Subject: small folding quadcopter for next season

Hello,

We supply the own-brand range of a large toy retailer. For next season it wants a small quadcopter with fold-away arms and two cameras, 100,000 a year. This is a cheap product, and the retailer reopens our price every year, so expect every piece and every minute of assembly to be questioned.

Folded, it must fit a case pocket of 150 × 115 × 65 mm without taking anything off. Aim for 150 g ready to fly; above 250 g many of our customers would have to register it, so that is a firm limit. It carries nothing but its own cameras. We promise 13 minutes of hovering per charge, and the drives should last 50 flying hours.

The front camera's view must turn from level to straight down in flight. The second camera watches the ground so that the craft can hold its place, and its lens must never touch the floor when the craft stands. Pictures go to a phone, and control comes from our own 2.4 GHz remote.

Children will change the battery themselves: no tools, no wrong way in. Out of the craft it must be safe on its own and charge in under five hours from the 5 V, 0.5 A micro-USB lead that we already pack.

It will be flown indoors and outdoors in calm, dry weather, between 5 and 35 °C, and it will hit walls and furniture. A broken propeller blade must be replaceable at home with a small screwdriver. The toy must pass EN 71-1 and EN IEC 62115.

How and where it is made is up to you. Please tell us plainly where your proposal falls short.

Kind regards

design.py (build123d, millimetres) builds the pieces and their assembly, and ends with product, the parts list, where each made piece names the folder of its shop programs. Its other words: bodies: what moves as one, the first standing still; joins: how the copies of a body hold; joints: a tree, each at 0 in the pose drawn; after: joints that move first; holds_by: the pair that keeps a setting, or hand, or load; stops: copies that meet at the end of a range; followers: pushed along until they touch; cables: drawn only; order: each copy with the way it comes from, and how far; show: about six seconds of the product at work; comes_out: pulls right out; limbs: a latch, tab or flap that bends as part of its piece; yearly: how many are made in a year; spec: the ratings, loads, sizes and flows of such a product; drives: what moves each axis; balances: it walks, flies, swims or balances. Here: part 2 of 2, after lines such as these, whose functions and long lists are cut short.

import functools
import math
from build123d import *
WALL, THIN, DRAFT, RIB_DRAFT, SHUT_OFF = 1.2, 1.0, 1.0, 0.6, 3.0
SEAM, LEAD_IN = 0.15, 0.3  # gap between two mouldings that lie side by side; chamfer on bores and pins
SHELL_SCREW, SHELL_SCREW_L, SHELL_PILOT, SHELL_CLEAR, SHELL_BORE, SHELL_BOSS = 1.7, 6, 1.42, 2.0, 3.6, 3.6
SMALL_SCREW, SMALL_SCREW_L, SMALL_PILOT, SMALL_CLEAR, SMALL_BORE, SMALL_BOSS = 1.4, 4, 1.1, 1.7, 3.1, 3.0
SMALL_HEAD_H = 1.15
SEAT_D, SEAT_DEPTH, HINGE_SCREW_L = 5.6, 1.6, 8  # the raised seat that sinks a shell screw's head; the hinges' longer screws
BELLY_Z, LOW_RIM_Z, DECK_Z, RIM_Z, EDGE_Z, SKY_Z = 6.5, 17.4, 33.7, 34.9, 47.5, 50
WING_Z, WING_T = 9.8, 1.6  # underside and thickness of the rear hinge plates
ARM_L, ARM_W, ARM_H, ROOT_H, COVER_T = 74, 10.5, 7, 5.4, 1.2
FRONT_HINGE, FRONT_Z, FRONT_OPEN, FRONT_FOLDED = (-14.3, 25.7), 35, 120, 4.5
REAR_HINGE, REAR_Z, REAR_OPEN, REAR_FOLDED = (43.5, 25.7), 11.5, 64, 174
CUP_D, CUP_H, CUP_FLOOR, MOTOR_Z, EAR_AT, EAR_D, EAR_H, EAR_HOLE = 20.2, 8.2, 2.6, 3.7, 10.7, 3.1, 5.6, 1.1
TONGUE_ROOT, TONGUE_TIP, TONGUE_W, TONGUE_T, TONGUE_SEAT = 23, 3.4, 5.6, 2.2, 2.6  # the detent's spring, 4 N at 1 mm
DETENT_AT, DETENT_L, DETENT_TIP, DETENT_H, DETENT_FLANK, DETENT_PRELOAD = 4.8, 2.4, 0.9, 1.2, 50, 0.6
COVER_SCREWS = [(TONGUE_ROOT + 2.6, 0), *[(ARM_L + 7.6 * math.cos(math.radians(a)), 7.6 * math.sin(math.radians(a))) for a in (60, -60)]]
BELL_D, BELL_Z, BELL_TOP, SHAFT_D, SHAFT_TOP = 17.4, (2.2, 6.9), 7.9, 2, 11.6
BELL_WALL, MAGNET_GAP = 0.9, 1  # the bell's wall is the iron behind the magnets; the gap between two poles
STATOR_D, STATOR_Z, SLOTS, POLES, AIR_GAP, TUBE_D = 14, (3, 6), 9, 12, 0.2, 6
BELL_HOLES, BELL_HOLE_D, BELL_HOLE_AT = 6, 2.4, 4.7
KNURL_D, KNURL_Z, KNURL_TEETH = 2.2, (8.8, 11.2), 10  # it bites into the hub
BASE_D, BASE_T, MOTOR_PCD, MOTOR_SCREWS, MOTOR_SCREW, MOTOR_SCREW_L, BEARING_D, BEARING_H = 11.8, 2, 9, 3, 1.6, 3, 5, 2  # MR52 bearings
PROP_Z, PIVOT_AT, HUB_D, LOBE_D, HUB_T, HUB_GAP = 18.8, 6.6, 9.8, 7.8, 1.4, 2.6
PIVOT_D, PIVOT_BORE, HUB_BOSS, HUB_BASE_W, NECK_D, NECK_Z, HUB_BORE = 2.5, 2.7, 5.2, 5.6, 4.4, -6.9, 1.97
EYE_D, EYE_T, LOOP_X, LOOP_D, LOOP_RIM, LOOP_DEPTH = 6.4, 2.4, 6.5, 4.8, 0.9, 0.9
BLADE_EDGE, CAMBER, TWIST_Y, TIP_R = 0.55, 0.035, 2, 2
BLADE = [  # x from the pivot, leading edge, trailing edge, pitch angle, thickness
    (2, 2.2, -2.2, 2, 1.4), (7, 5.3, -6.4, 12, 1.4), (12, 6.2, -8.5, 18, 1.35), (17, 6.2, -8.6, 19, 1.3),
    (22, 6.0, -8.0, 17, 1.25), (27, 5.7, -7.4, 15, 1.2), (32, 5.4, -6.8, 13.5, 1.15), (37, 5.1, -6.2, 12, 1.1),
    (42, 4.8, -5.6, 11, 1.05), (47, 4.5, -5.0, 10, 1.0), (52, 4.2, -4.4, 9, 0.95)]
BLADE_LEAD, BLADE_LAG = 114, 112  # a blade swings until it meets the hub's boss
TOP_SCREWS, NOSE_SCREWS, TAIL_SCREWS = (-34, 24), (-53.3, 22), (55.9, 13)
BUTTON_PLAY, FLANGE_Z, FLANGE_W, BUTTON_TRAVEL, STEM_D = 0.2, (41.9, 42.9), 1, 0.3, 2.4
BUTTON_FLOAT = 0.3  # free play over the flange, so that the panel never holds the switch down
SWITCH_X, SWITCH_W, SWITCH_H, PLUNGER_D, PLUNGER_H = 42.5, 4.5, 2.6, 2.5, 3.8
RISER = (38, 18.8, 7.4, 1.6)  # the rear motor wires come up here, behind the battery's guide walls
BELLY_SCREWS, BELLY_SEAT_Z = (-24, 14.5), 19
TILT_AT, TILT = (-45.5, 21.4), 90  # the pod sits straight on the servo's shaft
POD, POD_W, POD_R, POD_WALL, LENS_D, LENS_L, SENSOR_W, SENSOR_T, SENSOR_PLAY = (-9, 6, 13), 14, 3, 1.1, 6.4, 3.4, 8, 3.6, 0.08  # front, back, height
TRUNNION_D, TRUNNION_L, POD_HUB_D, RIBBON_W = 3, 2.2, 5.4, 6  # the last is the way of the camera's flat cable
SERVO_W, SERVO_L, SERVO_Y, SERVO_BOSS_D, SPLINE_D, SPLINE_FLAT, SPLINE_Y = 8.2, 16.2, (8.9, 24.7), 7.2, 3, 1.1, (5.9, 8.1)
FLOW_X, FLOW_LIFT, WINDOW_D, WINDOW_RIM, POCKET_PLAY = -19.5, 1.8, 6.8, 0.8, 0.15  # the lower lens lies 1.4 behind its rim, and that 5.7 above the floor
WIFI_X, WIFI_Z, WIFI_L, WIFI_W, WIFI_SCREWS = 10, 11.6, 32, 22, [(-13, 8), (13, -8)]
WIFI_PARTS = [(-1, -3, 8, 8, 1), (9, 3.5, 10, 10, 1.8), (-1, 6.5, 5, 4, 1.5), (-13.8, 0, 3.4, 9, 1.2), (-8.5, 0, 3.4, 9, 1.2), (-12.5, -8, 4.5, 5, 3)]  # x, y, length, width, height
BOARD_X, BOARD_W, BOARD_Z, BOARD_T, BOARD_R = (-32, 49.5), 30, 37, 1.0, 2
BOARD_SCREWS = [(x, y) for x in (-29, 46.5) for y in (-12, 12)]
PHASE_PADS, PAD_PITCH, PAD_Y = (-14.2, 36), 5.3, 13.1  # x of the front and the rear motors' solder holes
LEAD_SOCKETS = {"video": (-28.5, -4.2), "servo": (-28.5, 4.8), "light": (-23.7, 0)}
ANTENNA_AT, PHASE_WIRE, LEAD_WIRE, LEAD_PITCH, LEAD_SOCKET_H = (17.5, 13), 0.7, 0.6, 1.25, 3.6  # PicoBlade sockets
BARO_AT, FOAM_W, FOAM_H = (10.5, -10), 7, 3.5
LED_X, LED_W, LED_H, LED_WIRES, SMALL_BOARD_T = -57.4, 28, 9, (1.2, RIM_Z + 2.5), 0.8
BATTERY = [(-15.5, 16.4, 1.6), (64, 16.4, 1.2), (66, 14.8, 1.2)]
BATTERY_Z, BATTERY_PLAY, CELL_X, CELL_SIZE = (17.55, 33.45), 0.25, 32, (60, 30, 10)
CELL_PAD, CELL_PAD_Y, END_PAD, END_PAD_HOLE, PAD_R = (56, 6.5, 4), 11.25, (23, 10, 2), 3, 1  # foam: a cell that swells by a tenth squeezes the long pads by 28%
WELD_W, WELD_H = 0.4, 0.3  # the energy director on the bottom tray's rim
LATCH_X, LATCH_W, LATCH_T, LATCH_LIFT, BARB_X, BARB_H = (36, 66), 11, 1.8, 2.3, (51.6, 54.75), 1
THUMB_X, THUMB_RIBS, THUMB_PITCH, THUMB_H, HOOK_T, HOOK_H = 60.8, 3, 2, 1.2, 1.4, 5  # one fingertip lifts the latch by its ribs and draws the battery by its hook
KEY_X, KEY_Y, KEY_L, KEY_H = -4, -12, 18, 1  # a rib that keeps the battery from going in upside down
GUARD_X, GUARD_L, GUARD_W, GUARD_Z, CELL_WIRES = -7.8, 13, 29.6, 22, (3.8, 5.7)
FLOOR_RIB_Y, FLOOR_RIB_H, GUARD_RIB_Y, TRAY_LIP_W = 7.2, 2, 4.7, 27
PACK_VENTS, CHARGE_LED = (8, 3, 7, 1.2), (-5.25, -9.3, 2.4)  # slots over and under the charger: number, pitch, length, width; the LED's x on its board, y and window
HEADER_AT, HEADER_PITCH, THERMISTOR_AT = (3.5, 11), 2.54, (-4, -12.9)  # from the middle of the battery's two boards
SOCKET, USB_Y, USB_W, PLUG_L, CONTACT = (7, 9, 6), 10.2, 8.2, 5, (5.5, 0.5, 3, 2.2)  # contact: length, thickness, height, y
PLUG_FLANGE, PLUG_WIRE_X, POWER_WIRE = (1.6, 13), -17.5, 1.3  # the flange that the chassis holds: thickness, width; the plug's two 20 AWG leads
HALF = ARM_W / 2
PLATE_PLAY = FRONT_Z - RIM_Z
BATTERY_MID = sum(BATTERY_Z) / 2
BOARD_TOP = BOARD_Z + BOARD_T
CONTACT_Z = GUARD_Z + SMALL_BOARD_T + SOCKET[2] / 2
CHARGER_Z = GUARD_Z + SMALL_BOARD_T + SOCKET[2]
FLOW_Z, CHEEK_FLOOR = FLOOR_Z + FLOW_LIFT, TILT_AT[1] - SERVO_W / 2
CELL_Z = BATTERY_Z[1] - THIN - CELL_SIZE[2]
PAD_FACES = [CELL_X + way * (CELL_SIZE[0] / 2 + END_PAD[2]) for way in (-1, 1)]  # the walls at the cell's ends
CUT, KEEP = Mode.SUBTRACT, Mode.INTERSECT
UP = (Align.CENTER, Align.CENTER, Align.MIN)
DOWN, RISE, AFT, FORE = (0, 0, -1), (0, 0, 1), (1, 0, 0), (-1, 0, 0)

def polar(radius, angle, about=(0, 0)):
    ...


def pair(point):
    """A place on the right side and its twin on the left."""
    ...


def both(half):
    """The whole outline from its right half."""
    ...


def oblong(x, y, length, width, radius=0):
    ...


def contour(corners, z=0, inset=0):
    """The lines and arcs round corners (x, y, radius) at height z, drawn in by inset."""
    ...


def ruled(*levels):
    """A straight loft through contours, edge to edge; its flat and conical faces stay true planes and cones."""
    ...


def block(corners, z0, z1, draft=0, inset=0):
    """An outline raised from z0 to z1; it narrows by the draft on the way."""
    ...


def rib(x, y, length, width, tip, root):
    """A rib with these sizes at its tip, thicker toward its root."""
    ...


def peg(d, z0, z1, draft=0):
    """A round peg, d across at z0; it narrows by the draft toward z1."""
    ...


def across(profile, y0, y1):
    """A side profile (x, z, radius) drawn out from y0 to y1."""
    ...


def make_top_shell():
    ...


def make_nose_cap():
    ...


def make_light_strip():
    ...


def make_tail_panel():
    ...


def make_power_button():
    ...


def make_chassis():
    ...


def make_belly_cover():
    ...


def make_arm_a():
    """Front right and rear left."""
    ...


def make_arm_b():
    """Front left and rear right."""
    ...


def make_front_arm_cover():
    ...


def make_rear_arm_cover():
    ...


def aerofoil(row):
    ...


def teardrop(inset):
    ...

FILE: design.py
@functools.cache
def make_propeller_blade_a():
    """Turns anticlockwise, seen from above."""
    tip, lead, trail = BLADE[-1][:3]
    with BuildPart() as hollow:
        extrude(teardrop(LOOP_RIM).moved(Location((0, 0, EYE_T / 2 - LOOP_DEPTH))), amount=2, dir=(0, 0, 1))
        add(peg(EYE_D, 0, 4), mode=CUT)
    with BuildPart() as blade:
        loft([aerofoil(row) for row in BLADE])
        add(block([(0, -12), (tip - 5, -12), (tip - 5, trail - 0.8), (tip - 0.3, trail + 0.5, TIP_R), (tip - 0.3, lead - 0.5, TIP_R), (tip - 5, lead + 0.6), (tip - 5, 12), (0, 12)], -6, 6), mode=KEEP)
        extrude(teardrop(0), amount=EYE_T / 2, both=True)
        add([hollow.part, peg(PIVOT_BORE, -EYE_T, EYE_T)], mode=CUT)
    return blade.part


def make_propeller_blade_b():
    """Turns clockwise."""
    with BuildPart() as blade:
        add(mirror(make_propeller_blade_a(), Plane.XZ, mode=Mode.PRIVATE))
    return blade.part


def make_hub_top():
    gap = HUB_GAP / 2
    with BuildPart() as hub:
        with BuildSketch(Plane.XY.offset(gap)) as lobes:
            Circle(HUB_D / 2)
            with GridLocations(2 * PIVOT_AT, 0, 2, 1):
                Circle(LOBE_D / 2)
            fillet([v for v in lobes.vertices() if abs(v.Y) > 1], 4)
        extrude(amount=HUB_T)
        fillet(hub.faces().sort_by(Axis.Z)[-1].edges(), 0.35)
        add(peg(HUB_BOSS, 0, gap, -DRAFT))
        with GridLocations(2 * PIVOT_AT, 0, 2, 1):
            add([peg(PIVOT_D, gap, -gap - 0.8), peg(PIVOT_D, -gap - 0.8, -gap - 0.8 - LEAD_IN, 45)])
        add([peg(SMALL_BORE, THIN, gap + HUB_T, -SHUT_OFF), peg(SMALL_CLEAR, 0, gap)], mode=CUT)
    return hub.part


def make_hub_base():
    gap, shaft_end = HUB_GAP / 2, MOTOR_Z + SHAFT_TOP - PROP_Z
    with BuildPart() as hub:
        with BuildSketch(Plane.XY.offset(-gap)):
            Rectangle(2 * PIVOT_AT, HUB_BASE_W)  # the waist lets a folded blade's trailing edge pass
            with GridLocations(2 * PIVOT_AT, 0, 2, 1):
                Circle(LOBE_D / 2)
                Circle(PIVOT_BORE / 2 - 0.05, mode=CUT)
        extrude(amount=-WALL)
        add([peg(HUB_BOSS, 0, -gap, -DRAFT), peg(NECK_D, NECK_Z, -gap - WALL, -DRAFT)])
        add([peg(SMALL_PILOT, 0, shaft_end), peg(HUB_BORE, shaft_end, NECK_Z), peg(HUB_BORE + 2 * LEAD_IN, NECK_Z, NECK_Z + LEAD_IN, 45)], mode=CUT)
    return hub.part


# ================================================================ the bought motor, part by part
def make_motor_base():
    with BuildPart() as base:
        add([peg(BASE_D, 0, BASE_T), peg(TUBE_D, 0, STATOR_Z[1])])
        add([peg(BEARING_D, 0, BEARING_H), peg(BEARING_D, STATOR_Z[1] - BEARING_H, STATOR_Z[1]), peg(BEARING_D - 1, 0, STATOR_Z[1])], mode=CUT)
        with PolarLocations(MOTOR_PCD / 2, MOTOR_SCREWS):
            add(peg(MOTOR_SCREW, 0, BASE_T), mode=CUT)
    return base.part


def make_motor_stator():
    with BuildPart() as stator:
        with BuildSketch(Plane.XY.offset(STATOR_Z[0])):
            Circle(STATOR_D / 2)
            Circle(STATOR_D / 2 - 0.5, mode=CUT)
            with PolarLocations(STATOR_D / 2, SLOTS, 180 / SLOTS):
                Rectangle(2, 1, mode=CUT)
            with PolarLocations(STATOR_D / 2 - 2, SLOTS):
                Rectangle(3.4, 1.1)
            Circle(TUBE_D / 2 + 0.7)
            Circle(TUBE_D / 2, mode=CUT)
        extrude(amount=STATOR_Z[1] - STATOR_Z[0])
    return stator.part


def make_motor_winding():
    stack = STATOR_Z[1] - STATOR_Z[0]
    with BuildPart() as coil:
        with BuildSketch(Plane.YZ.offset(TUBE_D / 2 + 0.9)):
            with Locations((0, sum(STATOR_Z) / 2)):
                RectangleRounded(2.6, stack + 1.3, 0.7)
                Rectangle(1.1, stack, mode=CUT)
        extrude(amount=2.4)
    with BuildPart() as winding:
        with PolarLocations(0, SLOTS):
            add(coil.part)
        add(peg(TUBE_D + 2.6, STATOR_Z[0] - 0.7, STATOR_Z[0] - 0.3))  # the links from coil to coil
        add(peg(TUBE_D + 1.2, 0, STATOR_Z[0]), mode=CUT)
    return winding.part


def make_motor_bearing():
    with BuildPart() as bearing:
        Cylinder(BEARING_D / 2, BEARING_H, align=UP)
        Cylinder(SHAFT_D / 2 + 0.01, BEARING_H, align=UP, mode=CUT)
    return bearing.part


def make_motor_bell():
    """Bell, clip and shaft with its knurl."""
    r, shaft, (low, high) = BELL_D / 2, SHAFT_D / 2, BELL_Z
    with BuildPart() as bell:
        with BuildSketch(Plane.XZ):
            Polygon((0, -0.9), (shaft, -0.9), (shaft, -0.45), (shaft + 0.7, -0.45), (shaft + 0.7, -0.05), (shaft, -0.05),
                    (shaft, STATOR_Z[1] + 0.05), (shaft + 0.8, STATOR_Z[1] + 0.05), (shaft + 1.6, high + 0.2), (r - 1.4, high + 0.2),
                    (r - BELL_WALL, high - 0.3), (r - BELL_WALL, low), (r, low), (r, high), (r - 1, BELL_TOP), (r - 2, BELL_TOP),
                    (r - 2.4, BELL_TOP - 0.3), (3, BELL_TOP - 0.3), (2.6, BELL_TOP), (shaft, BELL_TOP), (shaft, SHAFT_TOP - 0.2),
                    (shaft - 0.2, SHAFT_TOP), (0, SHAFT_TOP), align=None)
        revolve(axis=Axis.Z)
        with BuildSketch(Plane.XY.offset(KNURL_Z[0])):
            Polygon(*[polar(shaft - (-1) ** k * (KNURL_D / 2 - shaft), 180 * k / KNURL_TEETH) for k in range(2 * KNURL_TEETH)], align=None)
        extrude(amount=KNURL_Z[1] - KNURL_Z[0])
        with PolarLocations(BELL_HOLE_AT, BELL_HOLES):
            add(peg(BELL_HOLE_D, high - 0.2, BELL_TOP), mode=CUT)
    return bell.part


def make_motor_magnets():
    inner, outer = STATOR_D / 2 + AIR_GAP, BELL_D / 2 - BELL_WALL
    with BuildPart() as ring:
        with BuildSketch(Plane.XY.offset(STATOR_Z[0] - 0.3)):
            Circle(outer)
            Circle(inner, mode=CUT)
            with PolarLocations(inner, POLES):
                Rectangle(2 * (outer - inner - 0.2), MAGNET_GAP, mode=CUT)
        extrude(amount=STATOR_Z[1] - STATOR_Z[0] + 0.6)
    return ring.part


# ================================================================ cameras and tilt drive
# These pieces lie with z along the tilt axis (the craft's -y) and y up.
def pod_outline():
    return oblong((POD[0] + POD[1]) / 2, 0, POD[1] - POD[0], POD[2], POD_R)


def pod_notches(side):
    """The ways of the lens and of the flat cable."""
    return [Plane.YZ * peg(LENS_D + 0.2, POD[0] - 1, POD[0] + LENS_L - 1), block(oblong(POD[1], 0, 4, WALL), side * RIBBON_W / 2, 0, -SHUT_OFF)]


def spline_section(d, z):
    """The servo's shaft with its flat."""
    with BuildSketch(Plane.XY.offset(z)) as section:
        Circle(d / 2)
        with Locations((SPLINE_FLAT, 0)):
            Rectangle(d, d, align=(Align.MIN, Align.CENTER), mode=CUT)
    return section.sketch


def camera_housing(side):
    """One half of the camera's pod; side = -1 is the right one, whose hub is pressed on the servo's shaft, and the left one has the trunnion."""
    half, sensor, seat = POD_W / 2, POD[0] + LENS_L - 1, SENSOR_W / 2 + SENSOR_PLAY
    with BuildPart() as housing:
        add(block(pod_outline(), 0, side * half, DRAFT))
        fillet(housing.faces().sort_by(Axis.Z)[-1 if side > 0 else 0].edges(), 0.8)
        with BuildPart(mode=CUT):  # its ribs hold the camera module behind, at the side, in front, above and below
            add(block(pod_outline(), 0, side * (half - POD_WALL), DRAFT, POD_WALL))
            add(rib(sensor + SENSOR_T + SENSOR_PLAY + THIN / 2, 0, THIN, POD[2], side * RIBBON_W / 2, side * half), mode=CUT)
            add(rib(sensor + SENSOR_T / 2 - 0.6, 0, SENSOR_T + 2.4, POD_WALL, side * seat, side * half), mode=CUT)
            for way in (1, -1):
                add(rib(sensor - SENSOR_PLAY - 1, way * (SENSOR_W / 2 + 0.2), 2, 2.6, side * 2.2, side * half), mode=CUT)
                add(rib(sensor + SENSOR_T / 2 - 0.6, way * (seat + 1), SENSOR_T + 2.4, 2, side * 1.5, side * half), mode=CUT)
        if side > 0:
            add([peg(TRUNNION_D, half, half + TRUNNION_L - LEAD_IN), peg(TRUNNION_D, half + TRUNNION_L - LEAD_IN, half + TRUNNION_L, 45)])
        else:
            mouth = 0.2 - SPLINE_Y[1]
            add(peg(POD_HUB_D, -half, mouth, DRAFT))
            extrude(spline_section(SPLINE_D - 0.04, mouth), amount=SPLINE_Y[1] - SPLINE_Y[0], mode=CUT)
            add(peg(SPLINE_D + 2 * LEAD_IN, mouth, mouth + LEAD_IN + 0.1, 45), mode=CUT)
        add(pod_notches(side), mode=CUT)
        with Locations((1.2, side * (POD[2] / 2 - 1.75))):  # a peg that enters the other half
            add(block(oblong(0, 0, 3, 1.1), 0, -side * 1.2, SHUT_OFF))
            add(block(oblong(0, side * 0.2, 3, 1.5), 0, side * (half - 0.8), -RIB_DRAFT))
    return housing.part


def make_camera_housing_left():
    return camera_housing(1)


def make_camera_housing_right():
    return camera_housing(-1)


def make_camera_module():
    """Looks along z from the front of its square body."""
    with BuildPart() as module:
        Box(SENSOR_W, SENSOR_W, SENSOR_T, align=(Align.CENTER, Align.CENTER, Align.MAX))
        add(peg(LENS_D, 0, LENS_L - 1))
        add(peg(LENS_D - 2, LENS_L - 1, LENS_L - 1.5, 55), mode=CUT)
    return module.part


def make_servo_case():
    with BuildPart() as case:
        add(block(oblong(0, (SERVO_L - SERVO_W) / 2, SERVO_W, SERVO_L, 0.5), -SERVO_Y[1], -SERVO_Y[0]))
        add(peg(SERVO_BOSS_D, -SERVO_Y[0], -SPLINE_Y[1]))
        add(peg(SPLINE_D + 0.06, -SPLINE_Y[1], -SERVO_Y[0] - 4), mode=CUT)
    return case.part


def make_servo_output():
    with BuildPart() as output:
        add(peg(SPLINE_D, -SERVO_Y[0] - 4, -SPLINE_Y[1]))
        extrude(spline_section(SPLINE_D, -SPLINE_Y[1]), amount=SPLINE_Y[1] - SPLINE_Y[0])
    return output.part


def make_wifi_module():
    """The video board with its processor, radio can, memory, two flat cable sockets and its power socket."""
    with BuildPart() as module:
        add(block(oblong(0, 0, WIFI_L, WIFI_W, 1.5), 0, BOARD_T))
        with Locations(*WIFI_SCREWS):
            add(peg(SMALL_CLEAR, 0, BOARD_T), mode=CUT)
        for x, y, length, width, height in WIFI_PARTS:
            add(block(oblong(x, y, length, width), BOARD_T, BOARD_T + height))
    return module.part


# ================================================================ boards
def make_main_board():
    with BuildPart() as board:
        with BuildSketch():
            with Locations((sum(BOARD_X) / 2, 0)):
                RectangleRounded(BOARD_X[1] - BOARD_X[0], BOARD_W, BOARD_R)
            with Locations(*BOARD_SCREWS):
                Circle(SMALL_CLEAR / 2, mode=CUT)
        extrude(amount=BOARD_T)
    return board.part


def make_led_board():
    with BuildPart() as board:
        Box(LED_W, LED_H, SMALL_BOARD_T, align=UP)
    return board.part


def make_protection_board():
    with BuildPart() as board:
        Box(GUARD_L, GUARD_W, SMALL_BOARD_T, align=UP)
    return board.part


def make_charger_board():
    with BuildPart() as board:
        Box(GUARD_L, GUARD_W, SMALL_BOARD_T, align=UP)
    return board.part


def make_board_header():
    """Its spacer; the pins in the boards are left out"""
    with BuildPart() as header:
        Box(HEADER_PITCH, 2 * HEADER_PITCH, SOCKET[2], align=UP)
    return header.part


def make_barometer_foam():
    with BuildPart() as foam:
        Box(FOAM_W, FOAM_W, FOAM_H, align=UP)
        Box(FOAM_W - 3, FOAM_W - 3, 1.5, align=UP, mode=CUT)
    return foam.part


def make_switch_body():
    with BuildPart() as body:
        Box(SWITCH_W, SWITCH_W, SWITCH_H, align=UP)
        add(peg(PLUNGER_D + 0.1, SWITCH_H - 1 - BUTTON_TRAVEL, SWITCH_H), mode=CUT)
    return body.part


def make_switch_plunger():
    with BuildPart() as plunger:
        add(peg(PLUNGER_D, SWITCH_H - 1, PLUNGER_H))
    return plunger.part


def contact_blades(play):
    length, thick, height, y = CONTACT
    return [block(oblong(length / 2, side * y, length + 2 * play, thick + 2 * play), -height / 2 - play, height / 2 + play) for side in (1, -1)]


def make_battery_plug():
    """A panel plug on two leads; the origin lies between the roots of its two blades."""
    with BuildPart() as plug:
        Box(PLUG_L, *SOCKET[1:], align=(Align.MAX, Align.CENTER, Align.CENTER))
        with Locations((-PLUG_L, 0)):
            Box(*PLUG_FLANGE, SOCKET[2], align=(Align.MIN, Align.CENTER, Align.CENTER))
        add(contact_blades(0))
    return plug.part


def make_battery_socket():
    with BuildPart() as socket:
        Box(*SOCKET, align=(Align.MIN, Align.CENTER, Align.CENTER))
        add(contact_blades(0.02), mode=CUT)
    return socket.part


# ================================================================ battery module
def battery_half(z):
    """One tray of the case, from the seam to the face at z. A wall parts the boards' vented room from the cell's, and takes both plugs' thrust."""
    up, (vents, pitch, length, width) = math.copysign(1, z - BATTERY_MID), PACK_VENTS
    board_face = CHARGER_Z + SMALL_BOARD_T + 0.25 if up > 0 else GUARD_Z
    with BuildPart() as tray:
        add(block(both(BATTERY), BATTERY_MID, z, RIB_DRAFT))
        fillet(tray.faces().sort_by(Axis.Z)[-1 if up > 0 else 0].edges(), 0.7)
        with BuildPart(mode=CUT):
            add(block(both(BATTERY), BATTERY_MID, z - up * THIN, RIB_DRAFT, THIN))
            add(rib(PAD_FACES[0] - THIN / 2, 0, THIN, 2 * BATTERY[0][1], BATTERY_MID + (WALL if up > 0 else 0), z), mode=CUT)
            for side in (1, -1):  # the two boards lie between these ribs of both trays
                add(rib(GUARD_X, side * (GUARD_W / 2 - 0.5), THIN, 3.6, board_face, z), mode=CUT)
                if up < 0:  # the long ribs stiffen the floor beside the latch, and stay clear of a swollen cell
                    add(rib(GUARD_X - GUARD_L / 2 + 0.7, side * GUARD_RIB_Y, 3, THIN, board_face, z), mode=CUT)
                    add(rib((PAD_FACES[0] + BATTERY[2][0]) / 2, side * FLOOR_RIB_Y, BATTERY[2][0] - PAD_FACES[0] + THIN, THIN, z + THIN + FLOOR_RIB_H, z), mode=CUT)
        add(battery_ports(up), mode=CUT)
        with BuildSketch(Plane.XY.offset(z)):
            with Locations((GUARD_X, 0)), GridLocations(0, pitch, 1, vents):
                SlotOverall(length, width)
        extrude(amount=-up * THIN, mode=CUT)
    return tray.part


def battery_ports(up):
    """The notches for the power socket and, in the top tray, for the micro-USB charging socket and the charging light; in the bottom tray the latch's notch."""
    socket = (BATTERY[0][0], 0, SOCKET[1] + 0.3)
    ports = ([(*socket, CHARGER_Z + 0.25), (socket[0], USB_Y, USB_W, CHARGER_Z + 0.5), (socket[0], *CHARGE_LED[1:], CHARGER_Z)] if up > 0 else
             [(*socket, GUARD_Z + SMALL_BOARD_T - 0.15), (BATTERY[2][0], 0, LATCH_W + 2 * THIN - 0.6, BATTERY_Z[0] + THIN / 2)])
    return [block(oblong(x, y, 2 * THIN + 0.4, width), z, BATTERY_MID - up * 0.5, -SHUT_OFF) for x, y, width, z in ports]


def make_battery_top():
    (front, rear), lid = PAD_FACES, BATTERY_Z[1] - THIN / 2
    with BuildPart() as top:
        add(battery_half(BATTERY_Z[1]))
        # The lip backs the cell's rear pad, enters the bottom tray and stops the latch; the two tabs lie behind the bottom tray's wall.
        add([rib(rear + 0.45, 0, 0.9, TRAY_LIP_W, BATTERY_Z[0] + LATCH_T + LATCH_LIFT, BATTERY_MID), rib(rear + 0.75, 0, 1.5, TRAY_LIP_W + 0.1, BATTERY_MID, lid)])
        add([rib(front + 0.15 + THIN / 2, side * (BATTERY[0][1] - THIN - 0.65), THIN, THIN, BATTERY_MID - 0.5, BATTERY_MID + WALL) for side in (1, -1)])
        add([rib(front + 0.35, side * (BATTERY[0][1] - THIN - 0.4), THIN + 0.7, THIN + 0.6, BATTERY_MID + WALL, lid) for side in (1, -1)])
        for y in (CELL_WIRES[1], -CELL_WIRES[1], THERMISTOR_AT[1]):  # ways for the cell's wires
            add(block(oblong(front - THIN / 2, y, THIN + 0.3, POWER_WIRE + 0.3), CELL_Z + CELL_SIZE[2] / 2 + POWER_WIRE / 2 + 0.2, BATTERY_MID, -SHUT_OFF), mode=CUT)
    return top.part


def energy_director():
    """It is drawn as moulded, standing into the top tray's rim: the ultrasonic weld melts it away."""
    ridge = lambda way: ruled(contour(both(BATTERY), BATTERY_MID, THIN / 2 + way * WELD_W / 2), contour(both(BATTERY), BATTERY_MID + WELD_H, THIN / 2 + way * 0.02))
    with BuildPart() as director:
        add(ridge(-1))
        add([ridge(1), *battery_ports(1), *battery_ports(-1)], mode=CUT)
    return director.part


def make_battery_bottom():
    z, (root, tip) = BATTERY_Z[0], LATCH_X
    with BuildPart() as bottom:
        add(battery_half(z))
        add(energy_director())
        add(rib(PAD_FACES[0] - THIN / 2, 0, THIN - 0.04, 2 * (BATTERY[0][1] - THIN - 0.1), BATTERY_MID + THIN, BATTERY_MID))  # the wall's tongue enters the top tray
        add(across([(root - 10, z + THIN), (root - 7, z + LATCH_T), (root, z + LATCH_T), (root, z + THIN)], -FLOOR_RIB_Y, FLOOR_RIB_Y))  # stiffens the latch's root
        with BuildSketch(Plane.XY.offset(z)):  # frees the latch's tongue
            with Locations((root, 0)):
                Rectangle(tip - root + THIN, LATCH_W + 2 * THIN, align=(Align.MIN, Align.CENTER))
        extrude(amount=THIN, mode=CUT)
        add(block(oblong((root + tip) / 2, 0, tip - root, LATCH_W), z, z + LATCH_T))
        add(across([(BARB_X[0], z), (BARB_X[1] - 0.6, z - BARB_H), (BARB_X[1], z - BARB_H), (BARB_X[1], z)], -LATCH_W / 2 + 1, LATCH_W / 2 - 1))
        with Locations((THUMB_X, 0)), GridLocations(THUMB_PITCH, 0, THUMB_RIBS, 1):
            add(block(oblong(0, 0, THIN + 0.1, LATCH_W - 2), z, z - THUMB_H, 5))
        add(block(oblong(tip - HOOK_T / 2, 0, HOOK_T, LATCH_W), z, z - HOOK_H, DRAFT))
        add(rib(KEY_X, KEY_Y, KEY_L, THIN, z - KEY_H, z))
    return bottom.part


def make_cell_pad():
    with BuildPart() as pad:
        with BuildSketch():
            RectangleRounded(*CELL_PAD[:2], PAD_R)
        extrude(amount=CELL_PAD[2])
    return pad.part


def make_end_pad():
    with BuildPart() as pad:
        with BuildSketch():
            RectangleRounded(*END_PAD[:2], PAD_R)
            with GridLocations(2 * CELL_WIRES[1], 0, 2, 1):
                Circle(END_PAD_HOLE / 2, mode=CUT)
        extrude(amount=END_PAD[2])
    return pad.part


def make_cell():
    with BuildPart() as cell:
        Box(*CELL_SIZE, align=UP)
        fillet(cell.edges().filter_by(Axis.X), 2)
    return cell.part


# ================================================================ standard screws
def pan_screw(d, length, head_d, head_h, point):
    with BuildPart() as screw:
        with BuildSketch(Plane.XZ):
            Polygon((0, -length), (point[0] / 2, -length), (d / 2, point[1] - length), (d / 2, 0), (head_d / 2, 0), (head_d / 2, 0.55 * head_h), (0.35 * head_d, head_h), (0, head_h), align=None)
        revolve(axis=Axis.Z)
        with BuildSketch(Plane.XY.offset(head_h)):
            Rectangle(0.55 * head_d, 0.12 * head_d)
            Rectangle(0.12 * head_d, 0.55 * head_d)
        extrude(amount=-0.55 * head_h, mode=CUT)
    return screw.part


def make_shell_screw():
    return pan_screw(SHELL_SCREW, SHELL_SCREW_L, 3.2, 1.4, (0.3, 1.4))


def make_hinge_screw():
    return pan_screw(SHELL_SCREW, HINGE_SCREW_L, 3.2, 1.4, (0.3, 1.4))


def make_small_screw():
    return pan_screw(SMALL_SCREW, SMALL_SCREW_L, 2.7, SMALL_HEAD_H, (0.3, 1.1))


def make_motor_screw():
    return pan_screw(MOTOR_SCREW, MOTOR_SCREW_L, 3.2, 1.3, (1.2, 0.2))


# ================================================================ places
CORNERS = {  # hinge, side, underside, open and folded angle, hand, the hub's heading and each blade's swing as they stand
    "front right": (FRONT_HINGE, 1, FRONT_Z, FRONT_OPEN, FRONT_FOLDED, 1, 23, (3, 16)),
    "front left": (FRONT_HINGE, -1, FRONT_Z, FRONT_OPEN, FRONT_FOLDED, -1, 100, (67, 3)),
    "rear right": (REAR_HINGE, 1, REAR_Z, REAR_OPEN, REAR_FOLDED, -1, 20, (-75, 71)),
    "rear left": (REAR_HINGE, -1, REAR_Z, REAR_OPEN, REAR_FOLDED, 1, 130, (101, 3))}
ARMS = [Location((hinge[0], side * hinge[1], z), (0, 0, side * angle)) for hinge, side, z, angle, *_ in CORNERS.values()]
MOTORS = [arm * Location((ARM_L, 0, MOTOR_Z)) for arm in ARMS]
HUBS = [Location((arm * Location((ARM_L, 0, PROP_Z))).position, (0, 0, corner[6])) for arm, corner in zip(ARMS, CORNERS.values())]
BLADES = [[hub * Rot(0, 0, 180 * k) * Location((PIVOT_AT, 0, 0), (0, 0, lag)) for k, lag in enumerate(corner[7])] for hub, corner in zip(HUBS, CORNERS.values())]
HANDS = [corner[5] for corner in CORNERS.values()]
POD_PLACE = Location((TILT_AT[0], 0, TILT_AT[1]), (90, 0, 0))
MOTOR_HOLES = [polar(MOTOR_PCD / 2, 360 * k / MOTOR_SCREWS) for k in range(MOTOR_SCREWS)]
UPWARD = Rot(180, 0, 0)
SHELL_SCREWS = [(x, y, z) for at, z in [(BELLY_SCREWS, BELLY_SEAT_Z), *[(at, DECK_Z + SEAT_DEPTH) for at in (TOP_SCREWS, NOSE_SCREWS, TAIL_SCREWS)]] for x, y in pair(at)]
COVER_SEATS = [TONGUE_SEAT - THIN, 0, 0]  # z under each cover screw's head

if __name__ == "__main__":
    arm_a, arm_b, blade_a, blade_b = make_arm_a(), make_arm_b(), make_propeller_blade_a(), make_propeller_blade_b()
    front_cover, rear_cover, hub_top, hub_base = make_front_arm_cover(), make_rear_arm_cover(), make_hub_top(), make_hub_base()
    base, stator, winding, bearing = make_motor_base(), make_motor_stator(), make_motor_winding(), make_motor_bearing()
    bell, magnets, camera, cell_pad, end_pad = make_motor_bell(), make_motor_magnets(), make_camera_module(), make_cell_pad(), make_end_pad()
    shell_screw, hinge_screw, small_screw, motor_screw = make_shell_screw(), make_hinge_screw(), make_small_screw(), make_motor_screw()
    assembly = Compound(children=[
        Location() * make_chassis(),  # Chassis-1
        Location() * make_top_shell(),  # Top shell-1
        Location() * make_nose_cap(),  # Nose cap-1
        Location() * make_light_strip(),  # Light strip-1
        Location() * make_tail_panel(),  # Tail panel-1
        Location() * make_power_button(),  # Power button-1
        Location() * make_belly_cover(),  # Belly cover-1
        *[place * arm_a for place, hand in zip(ARMS, HANDS) if hand > 0],  # Arm A
        *[place * arm_b for place, hand in zip(ARMS, HANDS) if hand < 0],  # Arm B
        *[place * front_cover for place in ARMS[:2]],  # Front arm cover
        *[place * rear_cover for place in ARMS[2:]],  # Rear arm cover
        *[place * base for place in MOTORS],  # Motor base
        *[place * stator for place in MOTORS],  # Motor stator
        *[place * winding for place in MOTORS],  # Motor winding
        *[place * Pos(0, 0, z) * bearing for place in MOTORS for z in (0, STATOR_Z[1] - BEARING_H)],  # Motor bearing
        *[place * bell for place in MOTORS],  # Motor bell
        *[place * magnets for place in MOTORS],  # Motor magnets
        *[place * hub_base for place in HUBS],  # Hub base
        *[place * hub_top for place in HUBS],  # Hub top
        *[place * blade_a for places, hand in zip(BLADES, HANDS) if hand > 0 for place in places],  # Propeller blade A
        *[place * blade_b for places, hand in zip(BLADES, HANDS) if hand < 0 for place in places],  # Propeller blade B
        POD_PLACE * make_camera_housing_left(),  # Camera housing left-1
        POD_PLACE * make_camera_housing_right(),  # Camera housing right-1
        Location((TILT_AT[0] + POD[0] + LENS_L - 1, 0, TILT_AT[1]), (0, -90, 0)) * camera,  # Camera module-1
        Location((FLOW_X, 0, FLOW_Z)) * UPWARD * camera,  # Camera module-2
        POD_PLACE * make_servo_case(),  # Servo case-1
        POD_PLACE * make_servo_output(),  # Servo output-1
        Location((WIFI_X, 0, WIFI_Z)) * make_wifi_module(),  # WiFi module-1
        Location((0, 0, BOARD_Z)) * make_main_board(),  # Main board-1
        Location((*BARO_AT, BOARD_TOP)) * make_barometer_foam(),  # Barometer foam-1
        Location((SWITCH_X, 0, BOARD_TOP)) * make_switch_body(),  # Switch body-1
        Location((SWITCH_X, 0, BOARD_TOP)) * make_switch_plunger(),  # Switch plunger-1
        Location((BATTERY[0][0], 0, CONTACT_Z)) * make_battery_plug(),  # Battery plug-1
        Location(Plane((LED_X, 0, RIM_Z + LED_H / 2), (0, -1, 0), (-1, 0, 0))) * make_led_board(),  # LED board-1
        Location() * make_battery_bottom(),  # Battery bottom-1
        Location() * make_battery_top(),  # Battery top-1
        Location((CELL_X, 0, CELL_Z)) * make_cell(),  # Cell-1
        *[Location((*at, CELL_Z - CELL_PAD[2])) * cell_pad for at in pair((CELL_X, CELL_PAD_Y))],  # Cell pad
        *[Location(Plane((x, 0, CELL_Z + CELL_SIZE[2] / 2), (0, 1, 0), way)) * end_pad for x, way in zip(PAD_FACES, (AFT, FORE))],  # End pad
        Location((GUARD_X, 0, GUARD_Z)) * make_protection_board(),  # Protection board-1
        Location((BATTERY[0][0], 0, CONTACT_Z)) * make_battery_socket(),  # Battery socket-1
        Location((GUARD_X + HEADER_AT[0], HEADER_AT[1], GUARD_Z + SMALL_BOARD_T)) * make_board_header(),  # Board header-1
        Location((GUARD_X, 0, CHARGER_Z + SMALL_BOARD_T)) * UPWARD * make_charger_board(),  # Charger board-1
        *[Location(at) * UPWARD * shell_screw for at in SHELL_SCREWS],  # Shell screw
        *[Location((*at, z)) * UPWARD * hinge_screw for hinge, z in ((FRONT_HINGE, DECK_Z), (REAR_HINGE, WING_Z)) for at in pair(hinge)],  # Hinge screw
        *[place * Pos(*at, z) * UPWARD * small_screw for place in ARMS for at, z in zip(COVER_SCREWS, COVER_SEATS)],  # Cover screw
        *[place * Pos(0, 0, THIN) * small_screw for place in HUBS],  # Hub screw
        *[Location((*at, BOARD_TOP)) * small_screw for at in BOARD_SCREWS],  # Board screw
        *[Location((WIFI_X + x, y, WIFI_Z + BOARD_T)) * small_screw for x, y in WIFI_SCREWS],  # Board screw

        *[place * Pos(*at, CUP_FLOOR - MOTOR_Z) * UPWARD * motor_screw for place in MOTORS for at in MOTOR_HOLES],  # Motor screw with nylon patch
    ])


# ================================================================ wiring
def cable(d, finish, *points):
    """points: body, place and heading."""
    return {"d": d, "finish": finish, "through": [[body, [round(v, 2) for v in Vector(at)], [round(v, 3) for v in Vector(head).normalized()]] for body, at, head in points]}


def phase_wire(corner, k):
    """From a motor's winding along the arm, round the hinge post and through a slack loop to its hole in the main board."""
    name, (hinge, side, _, _, _, hand, *_) = list(CORNERS.items())[corner]
    place, lane, tier = ARMS[corner], 0.85 * (k - 1), 2.25 + 0.75 * (k - 1)
    turn = lambda x, y, z: (Location((0, 0, 0), place.orientation) * Pos(x, hand * y, z)).position
    on_arm = lambda at, head: (f"{name} arm", place.position + turn(*at), turn(*head))
    on_frame = lambda at, head: ("frame", (at[0], side * at[1], at[2]), (head[0], side * head[1], head[2]))
    pad, riser = PHASE_PADS[corner > 1] + PAD_PITCH * (k - 1), RISER[0] + 1.2 * (k - 1)
    way = [on_arm((ARM_L - 6.4, lane, MOTOR_Z + 2.3), DOWN), on_arm((ARM_L - 10.2, lane, 1.9), FORE), on_arm((40, lane, 2.6), FORE),
           on_arm((28, -3.25, tier + 0.5), FORE), on_arm((18, -3.3, tier), FORE), on_arm((5, -3.6, tier), FORE), on_arm((-3.5, -3.6, tier), (-1, 0.05, 0))]
    if corner < 2:
        way += [on_frame((hinge[0] + 2.4 + lane, 17.8, FRONT_Z + tier + 1.5), (-0.1, -1, 1.4)),
                on_frame(((hinge[0] + 2.4 + 2 * pad) / 3, 15.4, BOARD_TOP + 2.8), (pad - hinge[0] - 2.4, -5, 0)), on_frame((pad, PAD_Y, BOARD_TOP), DOWN)]
    else:
        bend = (riser, BOARD_W / 2 + 2.3)
        way += [on_frame((hinge[0] + lane, RISER[1], REAR_Z + tier + 3.5), (-0.1, -0.2, 1)), on_frame((riser, RISER[1], DECK_Z - 3), RISE), on_frame((riser, RISER[1] - 0.1, DECK_Z + WALL / 2), (0, -0.15, 1)),
                on_frame((*bend, BOARD_TOP), (0, -0.5, 1)), on_frame(((riser + pad) / 2, (bend[1] + PAD_Y) / 2, BOARD_TOP + math.dist(bend, (pad, PAD_Y)) / 2), (pad - riser, PAD_Y - bend[1], 0)), on_frame((pad, PAD_Y, BOARD_TOP), DOWN)]
    return cable(PHASE_WIRE, ("red plastic", "black plastic", "white plastic")[k], *way)


def lead(socket, colours, *way):
    """Wires side by side from a socket of the main board."""
    x, y = LEAD_SOCKETS[socket]
    lanes = [k - (len(colours) - 1) / 2 for k in range(len(colours))]
    return [cable(LEAD_WIRE, f"{colour} plastic", ("frame", (x, y + lane * LEAD_PITCH, SOCKET_TOP), RISE), *[("frame", (at[0], at[1] + lane * (LEAD_WIRE + 0.1), at[2]), head) for at, head in way])
            for lane, colour in zip(lanes, colours)]


SOCKET_TOP, WIFI_TOP, CELL_WIRE_Z = BOARD_TOP + LEAD_SOCKET_H, WIFI_Z + BOARD_T, CELL_Z + CELL_SIZE[2] / 2
CABLES = [
    # A bead of silicone over each solder joint takes the wire's strain; it is left out
    *[phase_wire(corner, k) for corner in range(4) for k in range(3)],
    *[cable(POWER_WIRE, colour, ("frame", (*at, CONTACT_Z + SOCKET[2] / 2), RISE), ("frame", (*at, BOARD_Z), RISE)) for at, colour in zip(pair((PLUG_WIRE_X, CONTACT[3])), ("red plastic", "black plastic"))],
    *lead("video", ("red", "black", "yellow", "white"), ((-31.6, -5.5, 45), FORE), ((-34.7, -7.2, 40), DOWN), ((-34.7, -7.2, 33), DOWN), ((-30.5, -7.5, 23), (0.7, 0, -1)), ((-23, -8, 17), (1, 0, -0.4)),
          ((-14, -8, 15), (1, 0, -0.15)), ((WIFI_X - 14.75, -8, WIFI_TOP + 1.8), AFT)),
    *lead("servo", ("red", "black", "yellow"), ((-31.6, 6, 45), FORE), ((-34.5, 8.5, 40), DOWN), ((-34.7, 9.6, 33.5), (-0.15, 0.1, -1)), ((-38, 12, 29.5), (-1, 0.4, -0.3)), ((TILT_AT[0] + SERVO_W / 2, 12.6, 29), FORE)),
    *[cable(LEAD_WIRE, colour, ("frame", (LEAD_SOCKETS["light"][0], y / 2, SOCKET_TOP), RISE), ("frame", (-29, y / 2, 45.5), FORE), ("frame", (-45, y, 40), (-1, 0, -0.3)), ("frame", (LED_X, y, LED_WIRES[1]), FORE))
      for y, colour in ((-LED_WIRES[0], "red plastic"), (LED_WIRES[0], "black plastic"))],
    # The front camera's flat cable draws 9 mm from the bight behind the belly's front wall as the camera tilts down.
    cable(0.3, "#c8862a plastic", ("camera", (TILT_AT[0] + POD[0] + LENS_L - 1 + SENSOR_T, 0, TILT_AT[1]), AFT), ("camera", (TILT_AT[0] + POD[1], 0, TILT_AT[1]), AFT), ("frame", (-36.5, 0, 27), (0.5, 0, 1)),
          ("frame", (-31.5, 0, 31.5), AFT), ("frame", (-27.5, 0, 26), DOWN), ("frame", (-27.5, 0, 20), DOWN), ("frame", (-22, 0, 15.6), AFT),
          ("frame", (WIFI_X - 12, 0, 15.6), AFT), ("frame", (WIFI_X - 8.5, 0, WIFI_TOP + 1.2), (0.6, 0, -1))),
    cable(0.3, "#c8862a plastic", ("frame", (FLOW_X + SENSOR_W / 2, 0, FLOW_Z + SENSOR_T - 0.2), AFT), ("frame", (WIFI_X - 15.5, 0, WIFI_TOP + 0.6), AFT)),
    # Two wire antennas, of the radio and of the video module; each ends in the air.
    cable(0.8, "grey plastic", ("frame", (*ANTENNA_AT, BOARD_TOP), RISE), ("frame", (ANTENNA_AT[0] - 5, ANTENNA_AT[1], 43.5), FORE), ("frame", (ANTENNA_AT[0] - 27, ANTENNA_AT[1] - 2, 45), FORE)),
    cable(0.8, "black plastic", ("frame", (WIFI_X + 14, 3.5, WIFI_TOP + 0.9), AFT), ("frame", (WIFI_X + 24, 3.5, 10), AFT), ("frame", (WIFI_X + 38, -8, 9.5), (0.5, -1, 0))),
    *[cable(POWER_WIRE, colour, ("battery", (CELL_X - CELL_SIZE[0] / 2, y, CELL_WIRE_Z), FORE), ("battery", (PAD_FACES[0], y, CELL_WIRE_Z), FORE), ("battery", (GUARD_X + CELL_WIRES[0], y, GUARD_Z + SMALL_BOARD_T), DOWN))
      for y, colour in ((CELL_WIRES[1], "red plastic"), (-CELL_WIRES[1], "black plastic"))],
    cable(LEAD_WIRE, "white plastic", ("battery", (CELL_X - CELL_SIZE[0] / 2, THERMISTOR_AT[1], CELL_WIRE_Z), FORE), ("battery", (PAD_FACES[0] - THIN, THERMISTOR_AT[1], CELL_WIRE_Z), FORE),
          ("battery", (GUARD_X + THERMISTOR_AT[0] + 3, THERMISTOR_AT[1], BATTERY_MID), FORE), ("battery", (GUARD_X + THERMISTOR_AT[0], THERMISTOR_AT[1], CHARGER_Z), RISE))]


# ================================================================ bodies, joints and order of assembly
def copies(name, count, corner):
    return [f"{name}-{corner * count + k + 1}" for k in range(count)]


def put(names, way=None, travel=20):
    return {"put": [names] if isinstance(names, str) else names, **({"from": list(way), "travel": travel} if way else {})}


DETENT_TURN = round(math.degrees((DETENT_H - PLATE_PLAY) / (TONGUE_ROOT - DETENT_AT - DETENT_L / 2)), 1)
BODIES, JOINTS, STOPS, JOINS, LIMBS, FOLLOWERS, DRIVES, ARM_GROUPS, TUCKED, SPREAD, FOLDED = {"frame": []}, [], [], [], [], [], [], [], {}, {}, {}
for n, (name, (hinge, side, z, opened, folded, hand, heading, lags)) in enumerate(CORNERS.items()):
    letter, number, front = "A" if hand > 0 else "B", HANDS[:n + 1].count(hand), n < 2
    arm, cover = f"Arm {letter}-{number}", f"{'Front' if front else 'Rear'} arm cover-{n % 2 + 1}"
    blades, hub_top, hub_base, bell = copies(f"Propeller blade {letter}", 2, number - 1), f"Hub top-{n + 1}", f"Hub base-{n + 1}", f"Motor bell-{n + 1}"
    still = [f"Motor base-{n + 1}", f"Motor stator-{n + 1}", f"Motor winding-{n + 1}", *copies("Motor bearing", 2, n)]
    turning = [bell, f"Motor magnets-{n + 1}"]
    shell, plate = ("Top shell-1", "Chassis-1") if front else ("Belly cover-1", "Belly cover-1")
    BODIES |= {f"{name} arm": [arm, cover, *still, *copies("Motor screw with nylon patch", MOTOR_SCREWS, n), *copies("Cover screw", len(COVER_SCREWS), n)],
               f"{name} rotor": [*turning, hub_base, hub_top, f"Hub screw-{n + 1}"], f"{name} blade 1": blades[:1], f"{name} blade 2": blades[1:]}
    JOINS.append([hub_base, bell, "press"])  # on the shaft's knurl
    # Tucked, the hub stands square to both blades, which point back along the arm and a little away from the body.
    tuck = side * (opened + 180 + (-3 if front else 11))
    hub_turn = min(((tuck + square - heading + 180) % 360 - 180 for square in (90, -90)), key=abs)
    TUCKED[f"{name} rotor"], FOLDED[f"{name} fold"] = hand * hub_turn, abs(folded - opened)
    for k, lag in enumerate(lags):
        TUCKED[f"{name} blade {k + 1}"] = hand * ((tuck - heading - hub_turn - 180 * k + 180) % 360 - 180 - lag)
        SPREAD[f"{name} blade {k + 1}"] = -hand * lag
    JOINTS += [{"name": f"{name} fold", "type": "hinge", "on": "frame", "moves": f"{name} arm", "at": list(ARMS[n].position), "axis": [0, 0, -hand], "range": [0, FOLDED[f"{name} fold"]], "holds_by": [cover, plate], "lifted": True},
               {"name": f"{name} rotor", "type": "hinge", "on": f"{name} arm", "moves": f"{name} rotor", "at": list(HUBS[n].position), "axis": [0, 0, hand]},
               *[{"name": f"{name} blade {k + 1}", "type": "hinge", "on": f"{name} rotor", "moves": f"{name} blade {k + 1}", "at": list(BLADES[n][k].position), "axis": [0, 0, hand],
                  "range": [-BLADE_LAG - hand * lag, BLADE_LEAD - hand * lag], "after": {f"{name} blade {2 - k}": -hand * lags[1 - k]}} for k, lag in enumerate(lags)]]
    STOPS += [{"joint": f"{name} fold", "at": at, "between": [arm, shell]} for at in (0, FOLDED[f"{name} fold"])]
    LIMBS.append({"name": f"{name} detent", "of": cover, "box": [[TONGUE_TIP - 0.5, -HALF, -DETENT_H - 0.5], [TONGUE_ROOT - 0.1, HALF, TONGUE_T + 0.2]],
                  "at": list((ARMS[n] * Pos(TONGUE_ROOT - 0.1, 0, TONGUE_T / 2)).position), "axis": [*polar(1, side * opened + 90), 0], "range": [0, DETENT_TURN]})
    FOLLOWERS.append({"joint": f"{name} detent", "between": [f"{name} detent", plate], "toward": -1})
    # The speed is that at full throttle with the propeller on; it hovers at 7,600 rpm and 3.2 mN m.
    DRIVES.append({"joint": f"{name} rotor", "by": [f"Motor stator-{n + 1}", f"Motor magnets-{n + 1}"], "rated": 0.004, "peak": 0.006, "speed": 10000 * 6, "brake": False})
    # The propeller is pressed on the bare motor, whose shaft stands on an anvil: no force passes the bearings. The motor's screws get 0.02 N m, 11 MPa under their heads.
    ARM_GROUPS += [{"group": f"{name} propeller", "steps": [put(hub_top), *[put(blade, DOWN) for blade in blades], put(hub_base, DOWN), put(f"Hub screw-{n + 1}", RISE)]},
                   {"group": f"{name} motor", "steps": [put([*still, *turning]), put(f"@{name} propeller", RISE)]},
                   {"group": f"{name} arm", "steps": [put(arm), put(f"@{name} motor", RISE), put(copies("Motor screw with nylon patch", MOTOR_SCREWS, n), DOWN), put(cover, DOWN), put(copies("Cover screw", len(COVER_SCREWS), n), DOWN)]}]
for joint in JOINTS:  # the blades are tucked in first, and the rear arms fold before the front ones
    if joint["name"] in FOLDED:
        end, flank = joint["name"].split()[:2]
        joint["after"] = {k: v for k, v in (TUCKED | FOLDED).items() if flank in k and k != joint["name"] and (end == "front" or "rear" in k)}

LATCH_TURN = round(math.degrees(LATCH_LIFT / (LATCH_X[1] - LATCH_X[0])), 1)
POD_COPIES, PADS = ["Camera housing left-1", "Camera housing right-1", "Camera module-1"], copies("Cell pad", 2, 0) + copies("End pad", 2, 0)
MOTOR = "brushless outrunner motor 1403, 9 slots 12 poles, N38H magnets, 4300 rpm/V, 3.7 V 3 A, knurled shaft"
SERVO = "micro servo 2 g, 3.7 V, coreless motor with 200:1 gearbox and potentiometer, 0.02 N m"
SWITCH = "tactile switch 4.5 x 4.5 x 3.8, 2.5 N"
moulded = lambda folder, material="ABS", finish="#3a3c3e plastic": {"folder": folder, "material": material, "finish": finish}
bought = lambda name, material, finish, grams, **more: {"bought": name, "material": material, "finish": finish, "grams": grams, **more}

product = {
    "name": "Folding brushless toy quadcopter with two cameras",
    "yearly": 100000,
    "pieces": {
        "Chassis": moulded("chassis"), "Top shell": moulded("top_shell"), "Nose cap": moulded("nose_cap"), "Tail panel": moulded("tail_panel"),
        "Power button": moulded("power_button"), "Belly cover": moulded("belly_cover"), "Light strip": moulded("light_strip", "PC", "white plastic"),
        "Arm A": moulded("arm_a"), "Arm B": moulded("arm_b"), "Front arm cover": moulded("front_arm_cover"), "Rear arm cover": moulded("rear_arm_cover"),
        "Hub top": moulded("hub_top"), "Hub base": moulded("hub_base"),
        "Propeller blade A": moulded("blade_a", "PA6", "#46494b plastic"), "Propeller blade B": moulded("blade_b", "PA6", "#46494b plastic"),
        "Camera housing left": moulded("camera_housing_left"), "Camera housing right": moulded("camera_housing_right"),
        "Battery top": moulded("battery_top"), "Battery bottom": moulded("battery_bottom"),
        "Cell pad": {"folder": "cell_pad", "material": "foam", "finish": "black foam"}, "End pad": {"folder": "end_pad", "material": "foam", "finish": "black foam"},
        "Main board": {"folder": "main_board", "material": "FR4", "finish": "green"},
        "LED board": {"folder": "led_board", "material": "FR4", "finish": "green"},
        "Protection board": {"folder": "protection_board", "material": "FR4", "finish": "green"},
        "Charger board": {"folder": "charger_board", "material": "FR4", "finish": "green"},
        "Motor base": bought(MOTOR, "aluminium 6061-T6", "aluminium", 0.6, threads=[
            {"male": False, "d": MOTOR_SCREW, "pitch": 0.35, "from": [*at, 0], "to": [*at, BASE_T]} for at in MOTOR_HOLES]),
        "Motor stator": bought(MOTOR, "electrical steel M270-35A", "dark grey paint", 1.4), "Motor winding": bought(MOTOR, "copper", "copper", 1.4),
        "Motor bearing": bought(MOTOR, "bearing steel 100Cr6", "steel", 0.2), "Motor bell": bought(MOTOR, "mild steel S235", "chrome", 3.2),
        "Motor magnets": bought(MOTOR, "NdFeB", "nickel", 0.6),
        "Servo case": bought(SERVO, "ABS", "black plastic", 1.9), "Servo output": bought(SERVO, "acetal (POM)", "white plastic", 0.1),
        "Camera module": bought("CMOS camera module 8 x 8 with lens and flat cable, 2.8 V 0.1 W", "PC", "black plastic", 0.5),
        "WiFi module": bought("WiFi video module 2.4 GHz for two cameras, with optical flow, 3.7 V 1 W", "FR4", "#1c4f8c plastic", 3),
        "Cell": bought("lithium polymer pouch cell 103060, 3.7 V 1.8 Ah 15C, with 10k thermistor", "aluminium 1050-H14", "aluminium", 35),
        "Battery plug": bought("blade battery plug with flange and two leads, 2 poles, 15 A", "PA6", "black plastic", 0.9),
        "Battery socket": bought("blade battery socket, 2 poles, 15 A", "PA6", "black plastic", 0.6),
        "Board header": bought("stacking pin header, 2 poles, 2.54 pitch, 6 high, 3 A", "PA6", "black plastic", 0.15),
        "Switch body": bought(SWITCH, "PA6", "steel", 0.1), "Switch plunger": bought(SWITCH, "PA6", "black plastic", 0.02),
        "Barometer foam": bought("self-adhesive open-cell foam cap 7 x 7 x 3.5", "foam", "black foam", 0.02),
        "Shell screw": {"bought": f"TAPPING {SHELL_SCREW}x{SHELL_SCREW_L}"}, "Hinge screw": {"bought": f"TAPPING {SHELL_SCREW}x{HINGE_SCREW_L}"},
        **{name: {"bought": f"TAPPING {SMALL_SCREW}x{SMALL_SCREW_L}"} for name in ("Cover screw", "Hub screw", "Board screw")},
        "Motor screw with nylon patch": {"bought": f"ISO7045 M{MOTOR_SCREW}x{MOTOR_SCREW_L}"}},
    "bodies": BODIES | {
        "camera": [*POD_COPIES, "Servo output-1"], "button": ["Power button-1"], "plunger": ["Switch plunger-1"],
        "battery": ["Battery bottom-1", "Battery top-1", "Cell-1", *PADS, "Protection board-1", "Battery socket-1", "Board header-1", "Charger board-1"]},
    "joins": JOINS + [
        ["Camera housing left-1", "Camera housing right-1", "glue"], ["Camera module-1", "Camera housing left-1", "glue"], ["Camera module-2", "Belly cover-1", "glue"],
        ["Servo case-1", "Belly cover-1", "glue"], ["Barometer foam-1", "Main board-1", "glue"],
        ["Camera housing right-1", "Servo output-1", "press"],  # the flat carries the torque, and the belly's left cheek keeps the pod on
        ["Battery plug-1", "Chassis-1", "glue"],  # a drop of hot melt keeps it up in its pocket
        ["Switch body-1", "Main board-1", "solder"], ["Battery socket-1", "Protection board-1", "solder"],
        ["Board header-1", "Protection board-1", "solder"], ["Board header-1", "Charger board-1", "solder"],
        ["Cell-1", "Battery top-1", "glue"], *[[pad, "Cell-1", "glue"] for pad in PADS],  # transfer tape: the cell lies flat on the lid, and swells away from it
        ["Battery top-1", "Battery bottom-1", "weld"]],  # ultrasonic
    "joints": JOINTS + [
        {"name": "camera tilt", "type": "hinge", "on": "frame", "moves": "camera", "at": [TILT_AT[0], 0, TILT_AT[1]], "axis": [0, -1, 0], "range": [0, TILT]},
        {"name": "power button", "type": "slide", "on": "frame", "moves": "button", "at": [SWITCH_X, 0, FLANGE_Z[1]], "axis": [0, 0, -1], "range": [-BUTTON_FLOAT, BUTTON_TRAVEL], "holds_by": ["Power button-1", "Switch plunger-1"]},
        # The button rests on the plunger and bottoms with it; the plunger's spring and upper stop are inside the bought switch.
        {"name": "switch", "type": "slide", "on": "frame", "moves": "plunger", "at": [SWITCH_X, 0, BOARD_TOP + SWITCH_H], "axis": [0, 0, -1], "range": [0, BUTTON_TRAVEL]},
        {"name": "battery", "type": "slide", "on": "frame", "moves": "battery", "at": [CELL_X, 0, BATTERY_MID], "axis": [1, 0, 0], "range": [0, 82], "comes_out": True,
         "after": {"battery latch": LATCH_TURN}, "holds_by": ["battery latch", "Belly cover-1"]}],
    "stops": STOPS + [{"joint": "power button", "at": -BUTTON_FLOAT, "between": ["Power button-1", "Tail panel-1"]}, {"joint": "power button", "at": BUTTON_TRAVEL, "between": ["Power button-1", "Switch plunger-1"]},
                      {"joint": "switch", "at": BUTTON_TRAVEL, "between": ["Switch plunger-1", "Switch body-1"]},
                      {"joint": "battery", "at": 0, "between": ["Battery top-1", "Chassis-1"]}],
    "limbs": LIMBS + [{"name": "battery latch", "of": "Battery bottom-1", "box": [[LATCH_X[0], -LATCH_W / 2 - 0.4, BATTERY_Z[0] - HOOK_H - 0.5], [LATCH_X[1] + 0.4, LATCH_W / 2 + 0.4, BATTERY_Z[0] + LATCH_T + 0.3]],
                       "at": [LATCH_X[0], 0, BATTERY_Z[0] + LATCH_T / 2], "axis": [0, -1, 0], "range": [0, LATCH_TURN]}],
    "followers": FOLLOWERS + [{"joint": "switch", "between": ["Switch plunger-1", "Power button-1"], "toward": -1}],
    "drives": DRIVES + [{"joint": "camera tilt", "by": ["Servo case-1", "Servo output-1"], "rated": 0.007, "peak": 0.02, "speed": 60, "brake": False}],
    "balances": True,
    # Rails: VIN, 3.7 V from the cell through a 15 A fuse, the protection MOSFETs and the 15 A blade plug; it feeds the main switch, a MOSFET. VBAT, behind that switch, 5 A hovering, 12 A peak;
    # +3V3, 0.1 A, from a regulator on VIN that VBAT enables; VAUX, 0.5 A, from VBAT through a 0.75 A PTC fuse. Out of the craft the battery charges from micro-USB at 0.5 A in about four hours, and its red LED shows it.
    # The power button closes the main switch, and after a press of two seconds the controller holds it. It lets go at another long press, at 3.0 V, or after ten idle minutes; off, the craft draws about 1 uA.
    # Motors: each has its own controller and three MOSFET half bridges on VBAT (3 A peak), and three 28 AWG wires through its arm, soldered from above at marked holes. No brakes or encoders: back-EMF times them.
    # A controller caps its duty by the speed, so a blocked rotor gets 3 A in 9 A pulses (the MOSFETs bear 5 A, and 20 A pulsed); it is cut off after 0.2 s without back-EMF.
    # Video module (both cameras, by flat cables): VAUX, 0.3 A, and a serial line, 4-pin lead. Tilt servo: VAUX, 0.2 A, and pulses, 3-pin lead. Nose LEDs: VAUX, 20 mA, 2-pin lead.
    # Gyro, barometer, radio and power switch sit on the main board. The stop button is on the remote: the firmware then opens all bridges.
    "cables": CABLES,
    "order": [
        *ARM_GROUPS,
        {"group": "board", "steps": [put("Main board-1"), put(["Switch body-1", "Switch plunger-1"], RISE), put("Barometer foam-1", RISE)]},
        {"group": "pod", "steps": [put("Camera housing left-1"), put("Camera module-1", (0, 1, 0)), put("Camera housing right-1", (0, 1, 0))]},
        {"group": "tilt drive", "steps": [put(["Servo case-1", "Servo output-1"]), put("@pod", (0, -1, 0))]},
        {"group": "belly", "steps": [put("Belly cover-1"), put("Camera module-2", RISE, 30), put("WiFi module-1", RISE, 30), put(["Board screw-5", "Board screw-6"], RISE, 30), put("@tilt drive", RISE, 30)]},
        {"group": "pack boards", "steps": [put("Protection board-1"), put(["Battery socket-1", "Board header-1"], RISE), put("Charger board-1", RISE)]},
        {"group": "padded cell", "steps": [put("Cell-1"), put(PADS[:2], DOWN), put(PADS[2], FORE), put(PADS[3], AFT)]},
        {"group": "battery", "steps": [put("Battery top-1"), put("@padded cell", DOWN), put("@pack boards", DOWN), put("Battery bottom-1", DOWN)]},
        # The chassis lies on its back in a nest that carries the rear arms; all that is in the belly is screwed, glued or pressed fast before it is turned over.
        put("Chassis-1"), put("Battery plug-1", DOWN), put("@rear right arm", DOWN, 40), put("@rear left arm", DOWN, 40), put("@belly", DOWN, 35), put(copies("Shell screw", 2, 0) + copies("Hinge screw", 2, 1), DOWN, 30),
        # From here on the craft stands upright in a nest that carries the front arms.
        put("@front right arm", RISE), put("@front left arm", RISE), put("@board", RISE, 30), put(copies("Board screw", 4, 0), RISE), put("LED board-1", RISE), put("Light strip-1", RISE),
        # With the wires soldered and the leads plugged in, the three top covers go on; all their screws are driven from outside. The button stands on its legs until the tail panel is over it.
        put("Top shell-1", RISE), put(copies("Shell screw", 2, 1) + copies("Hinge screw", 2, 0), DOWN, 40), put("Nose cap-1", RISE), put(copies("Shell screw", 2, 2), DOWN, 40),
        put("Power button-1", RISE), put("Tail panel-1", RISE), put(copies("Shell screw", 2, 3), DOWN, 40), put("@battery", AFT, 90)],
    "show": [
        {"move": TUCKED, "seconds": 0.6}, {"move": {k: v for k, v in FOLDED.items() if "rear" in k}, "seconds": 0.6}, {"move": {k: v for k, v in FOLDED.items() if "front" in k}, "seconds": 0.6},
        {"move": {k: 0 for k in FOLDED if "front" in k}, "seconds": 0.6}, {"move": {k: 0 for k in FOLDED if "rear" in k}, "seconds": 0.6},
        {"move": SPREAD | {"power button": BUTTON_TRAVEL}, "seconds": 0.5}, {"move": {"power button": 0}, "light": True, "seconds": 0.2},
        {"move": {f"{name} rotor": 1080 for name in CORNERS} | {"camera tilt": TILT}, "seconds": 1.5, "steady": True},
        {"move": {f"{name} rotor": 2160 for name in CORNERS} | {"camera tilt": 0}, "seconds": 1.5, "steady": True}],
    "spec": {"grams": 150, "volts": 3.7, "watts": 19, "run_hours": 0.22, "use": "toy"}}
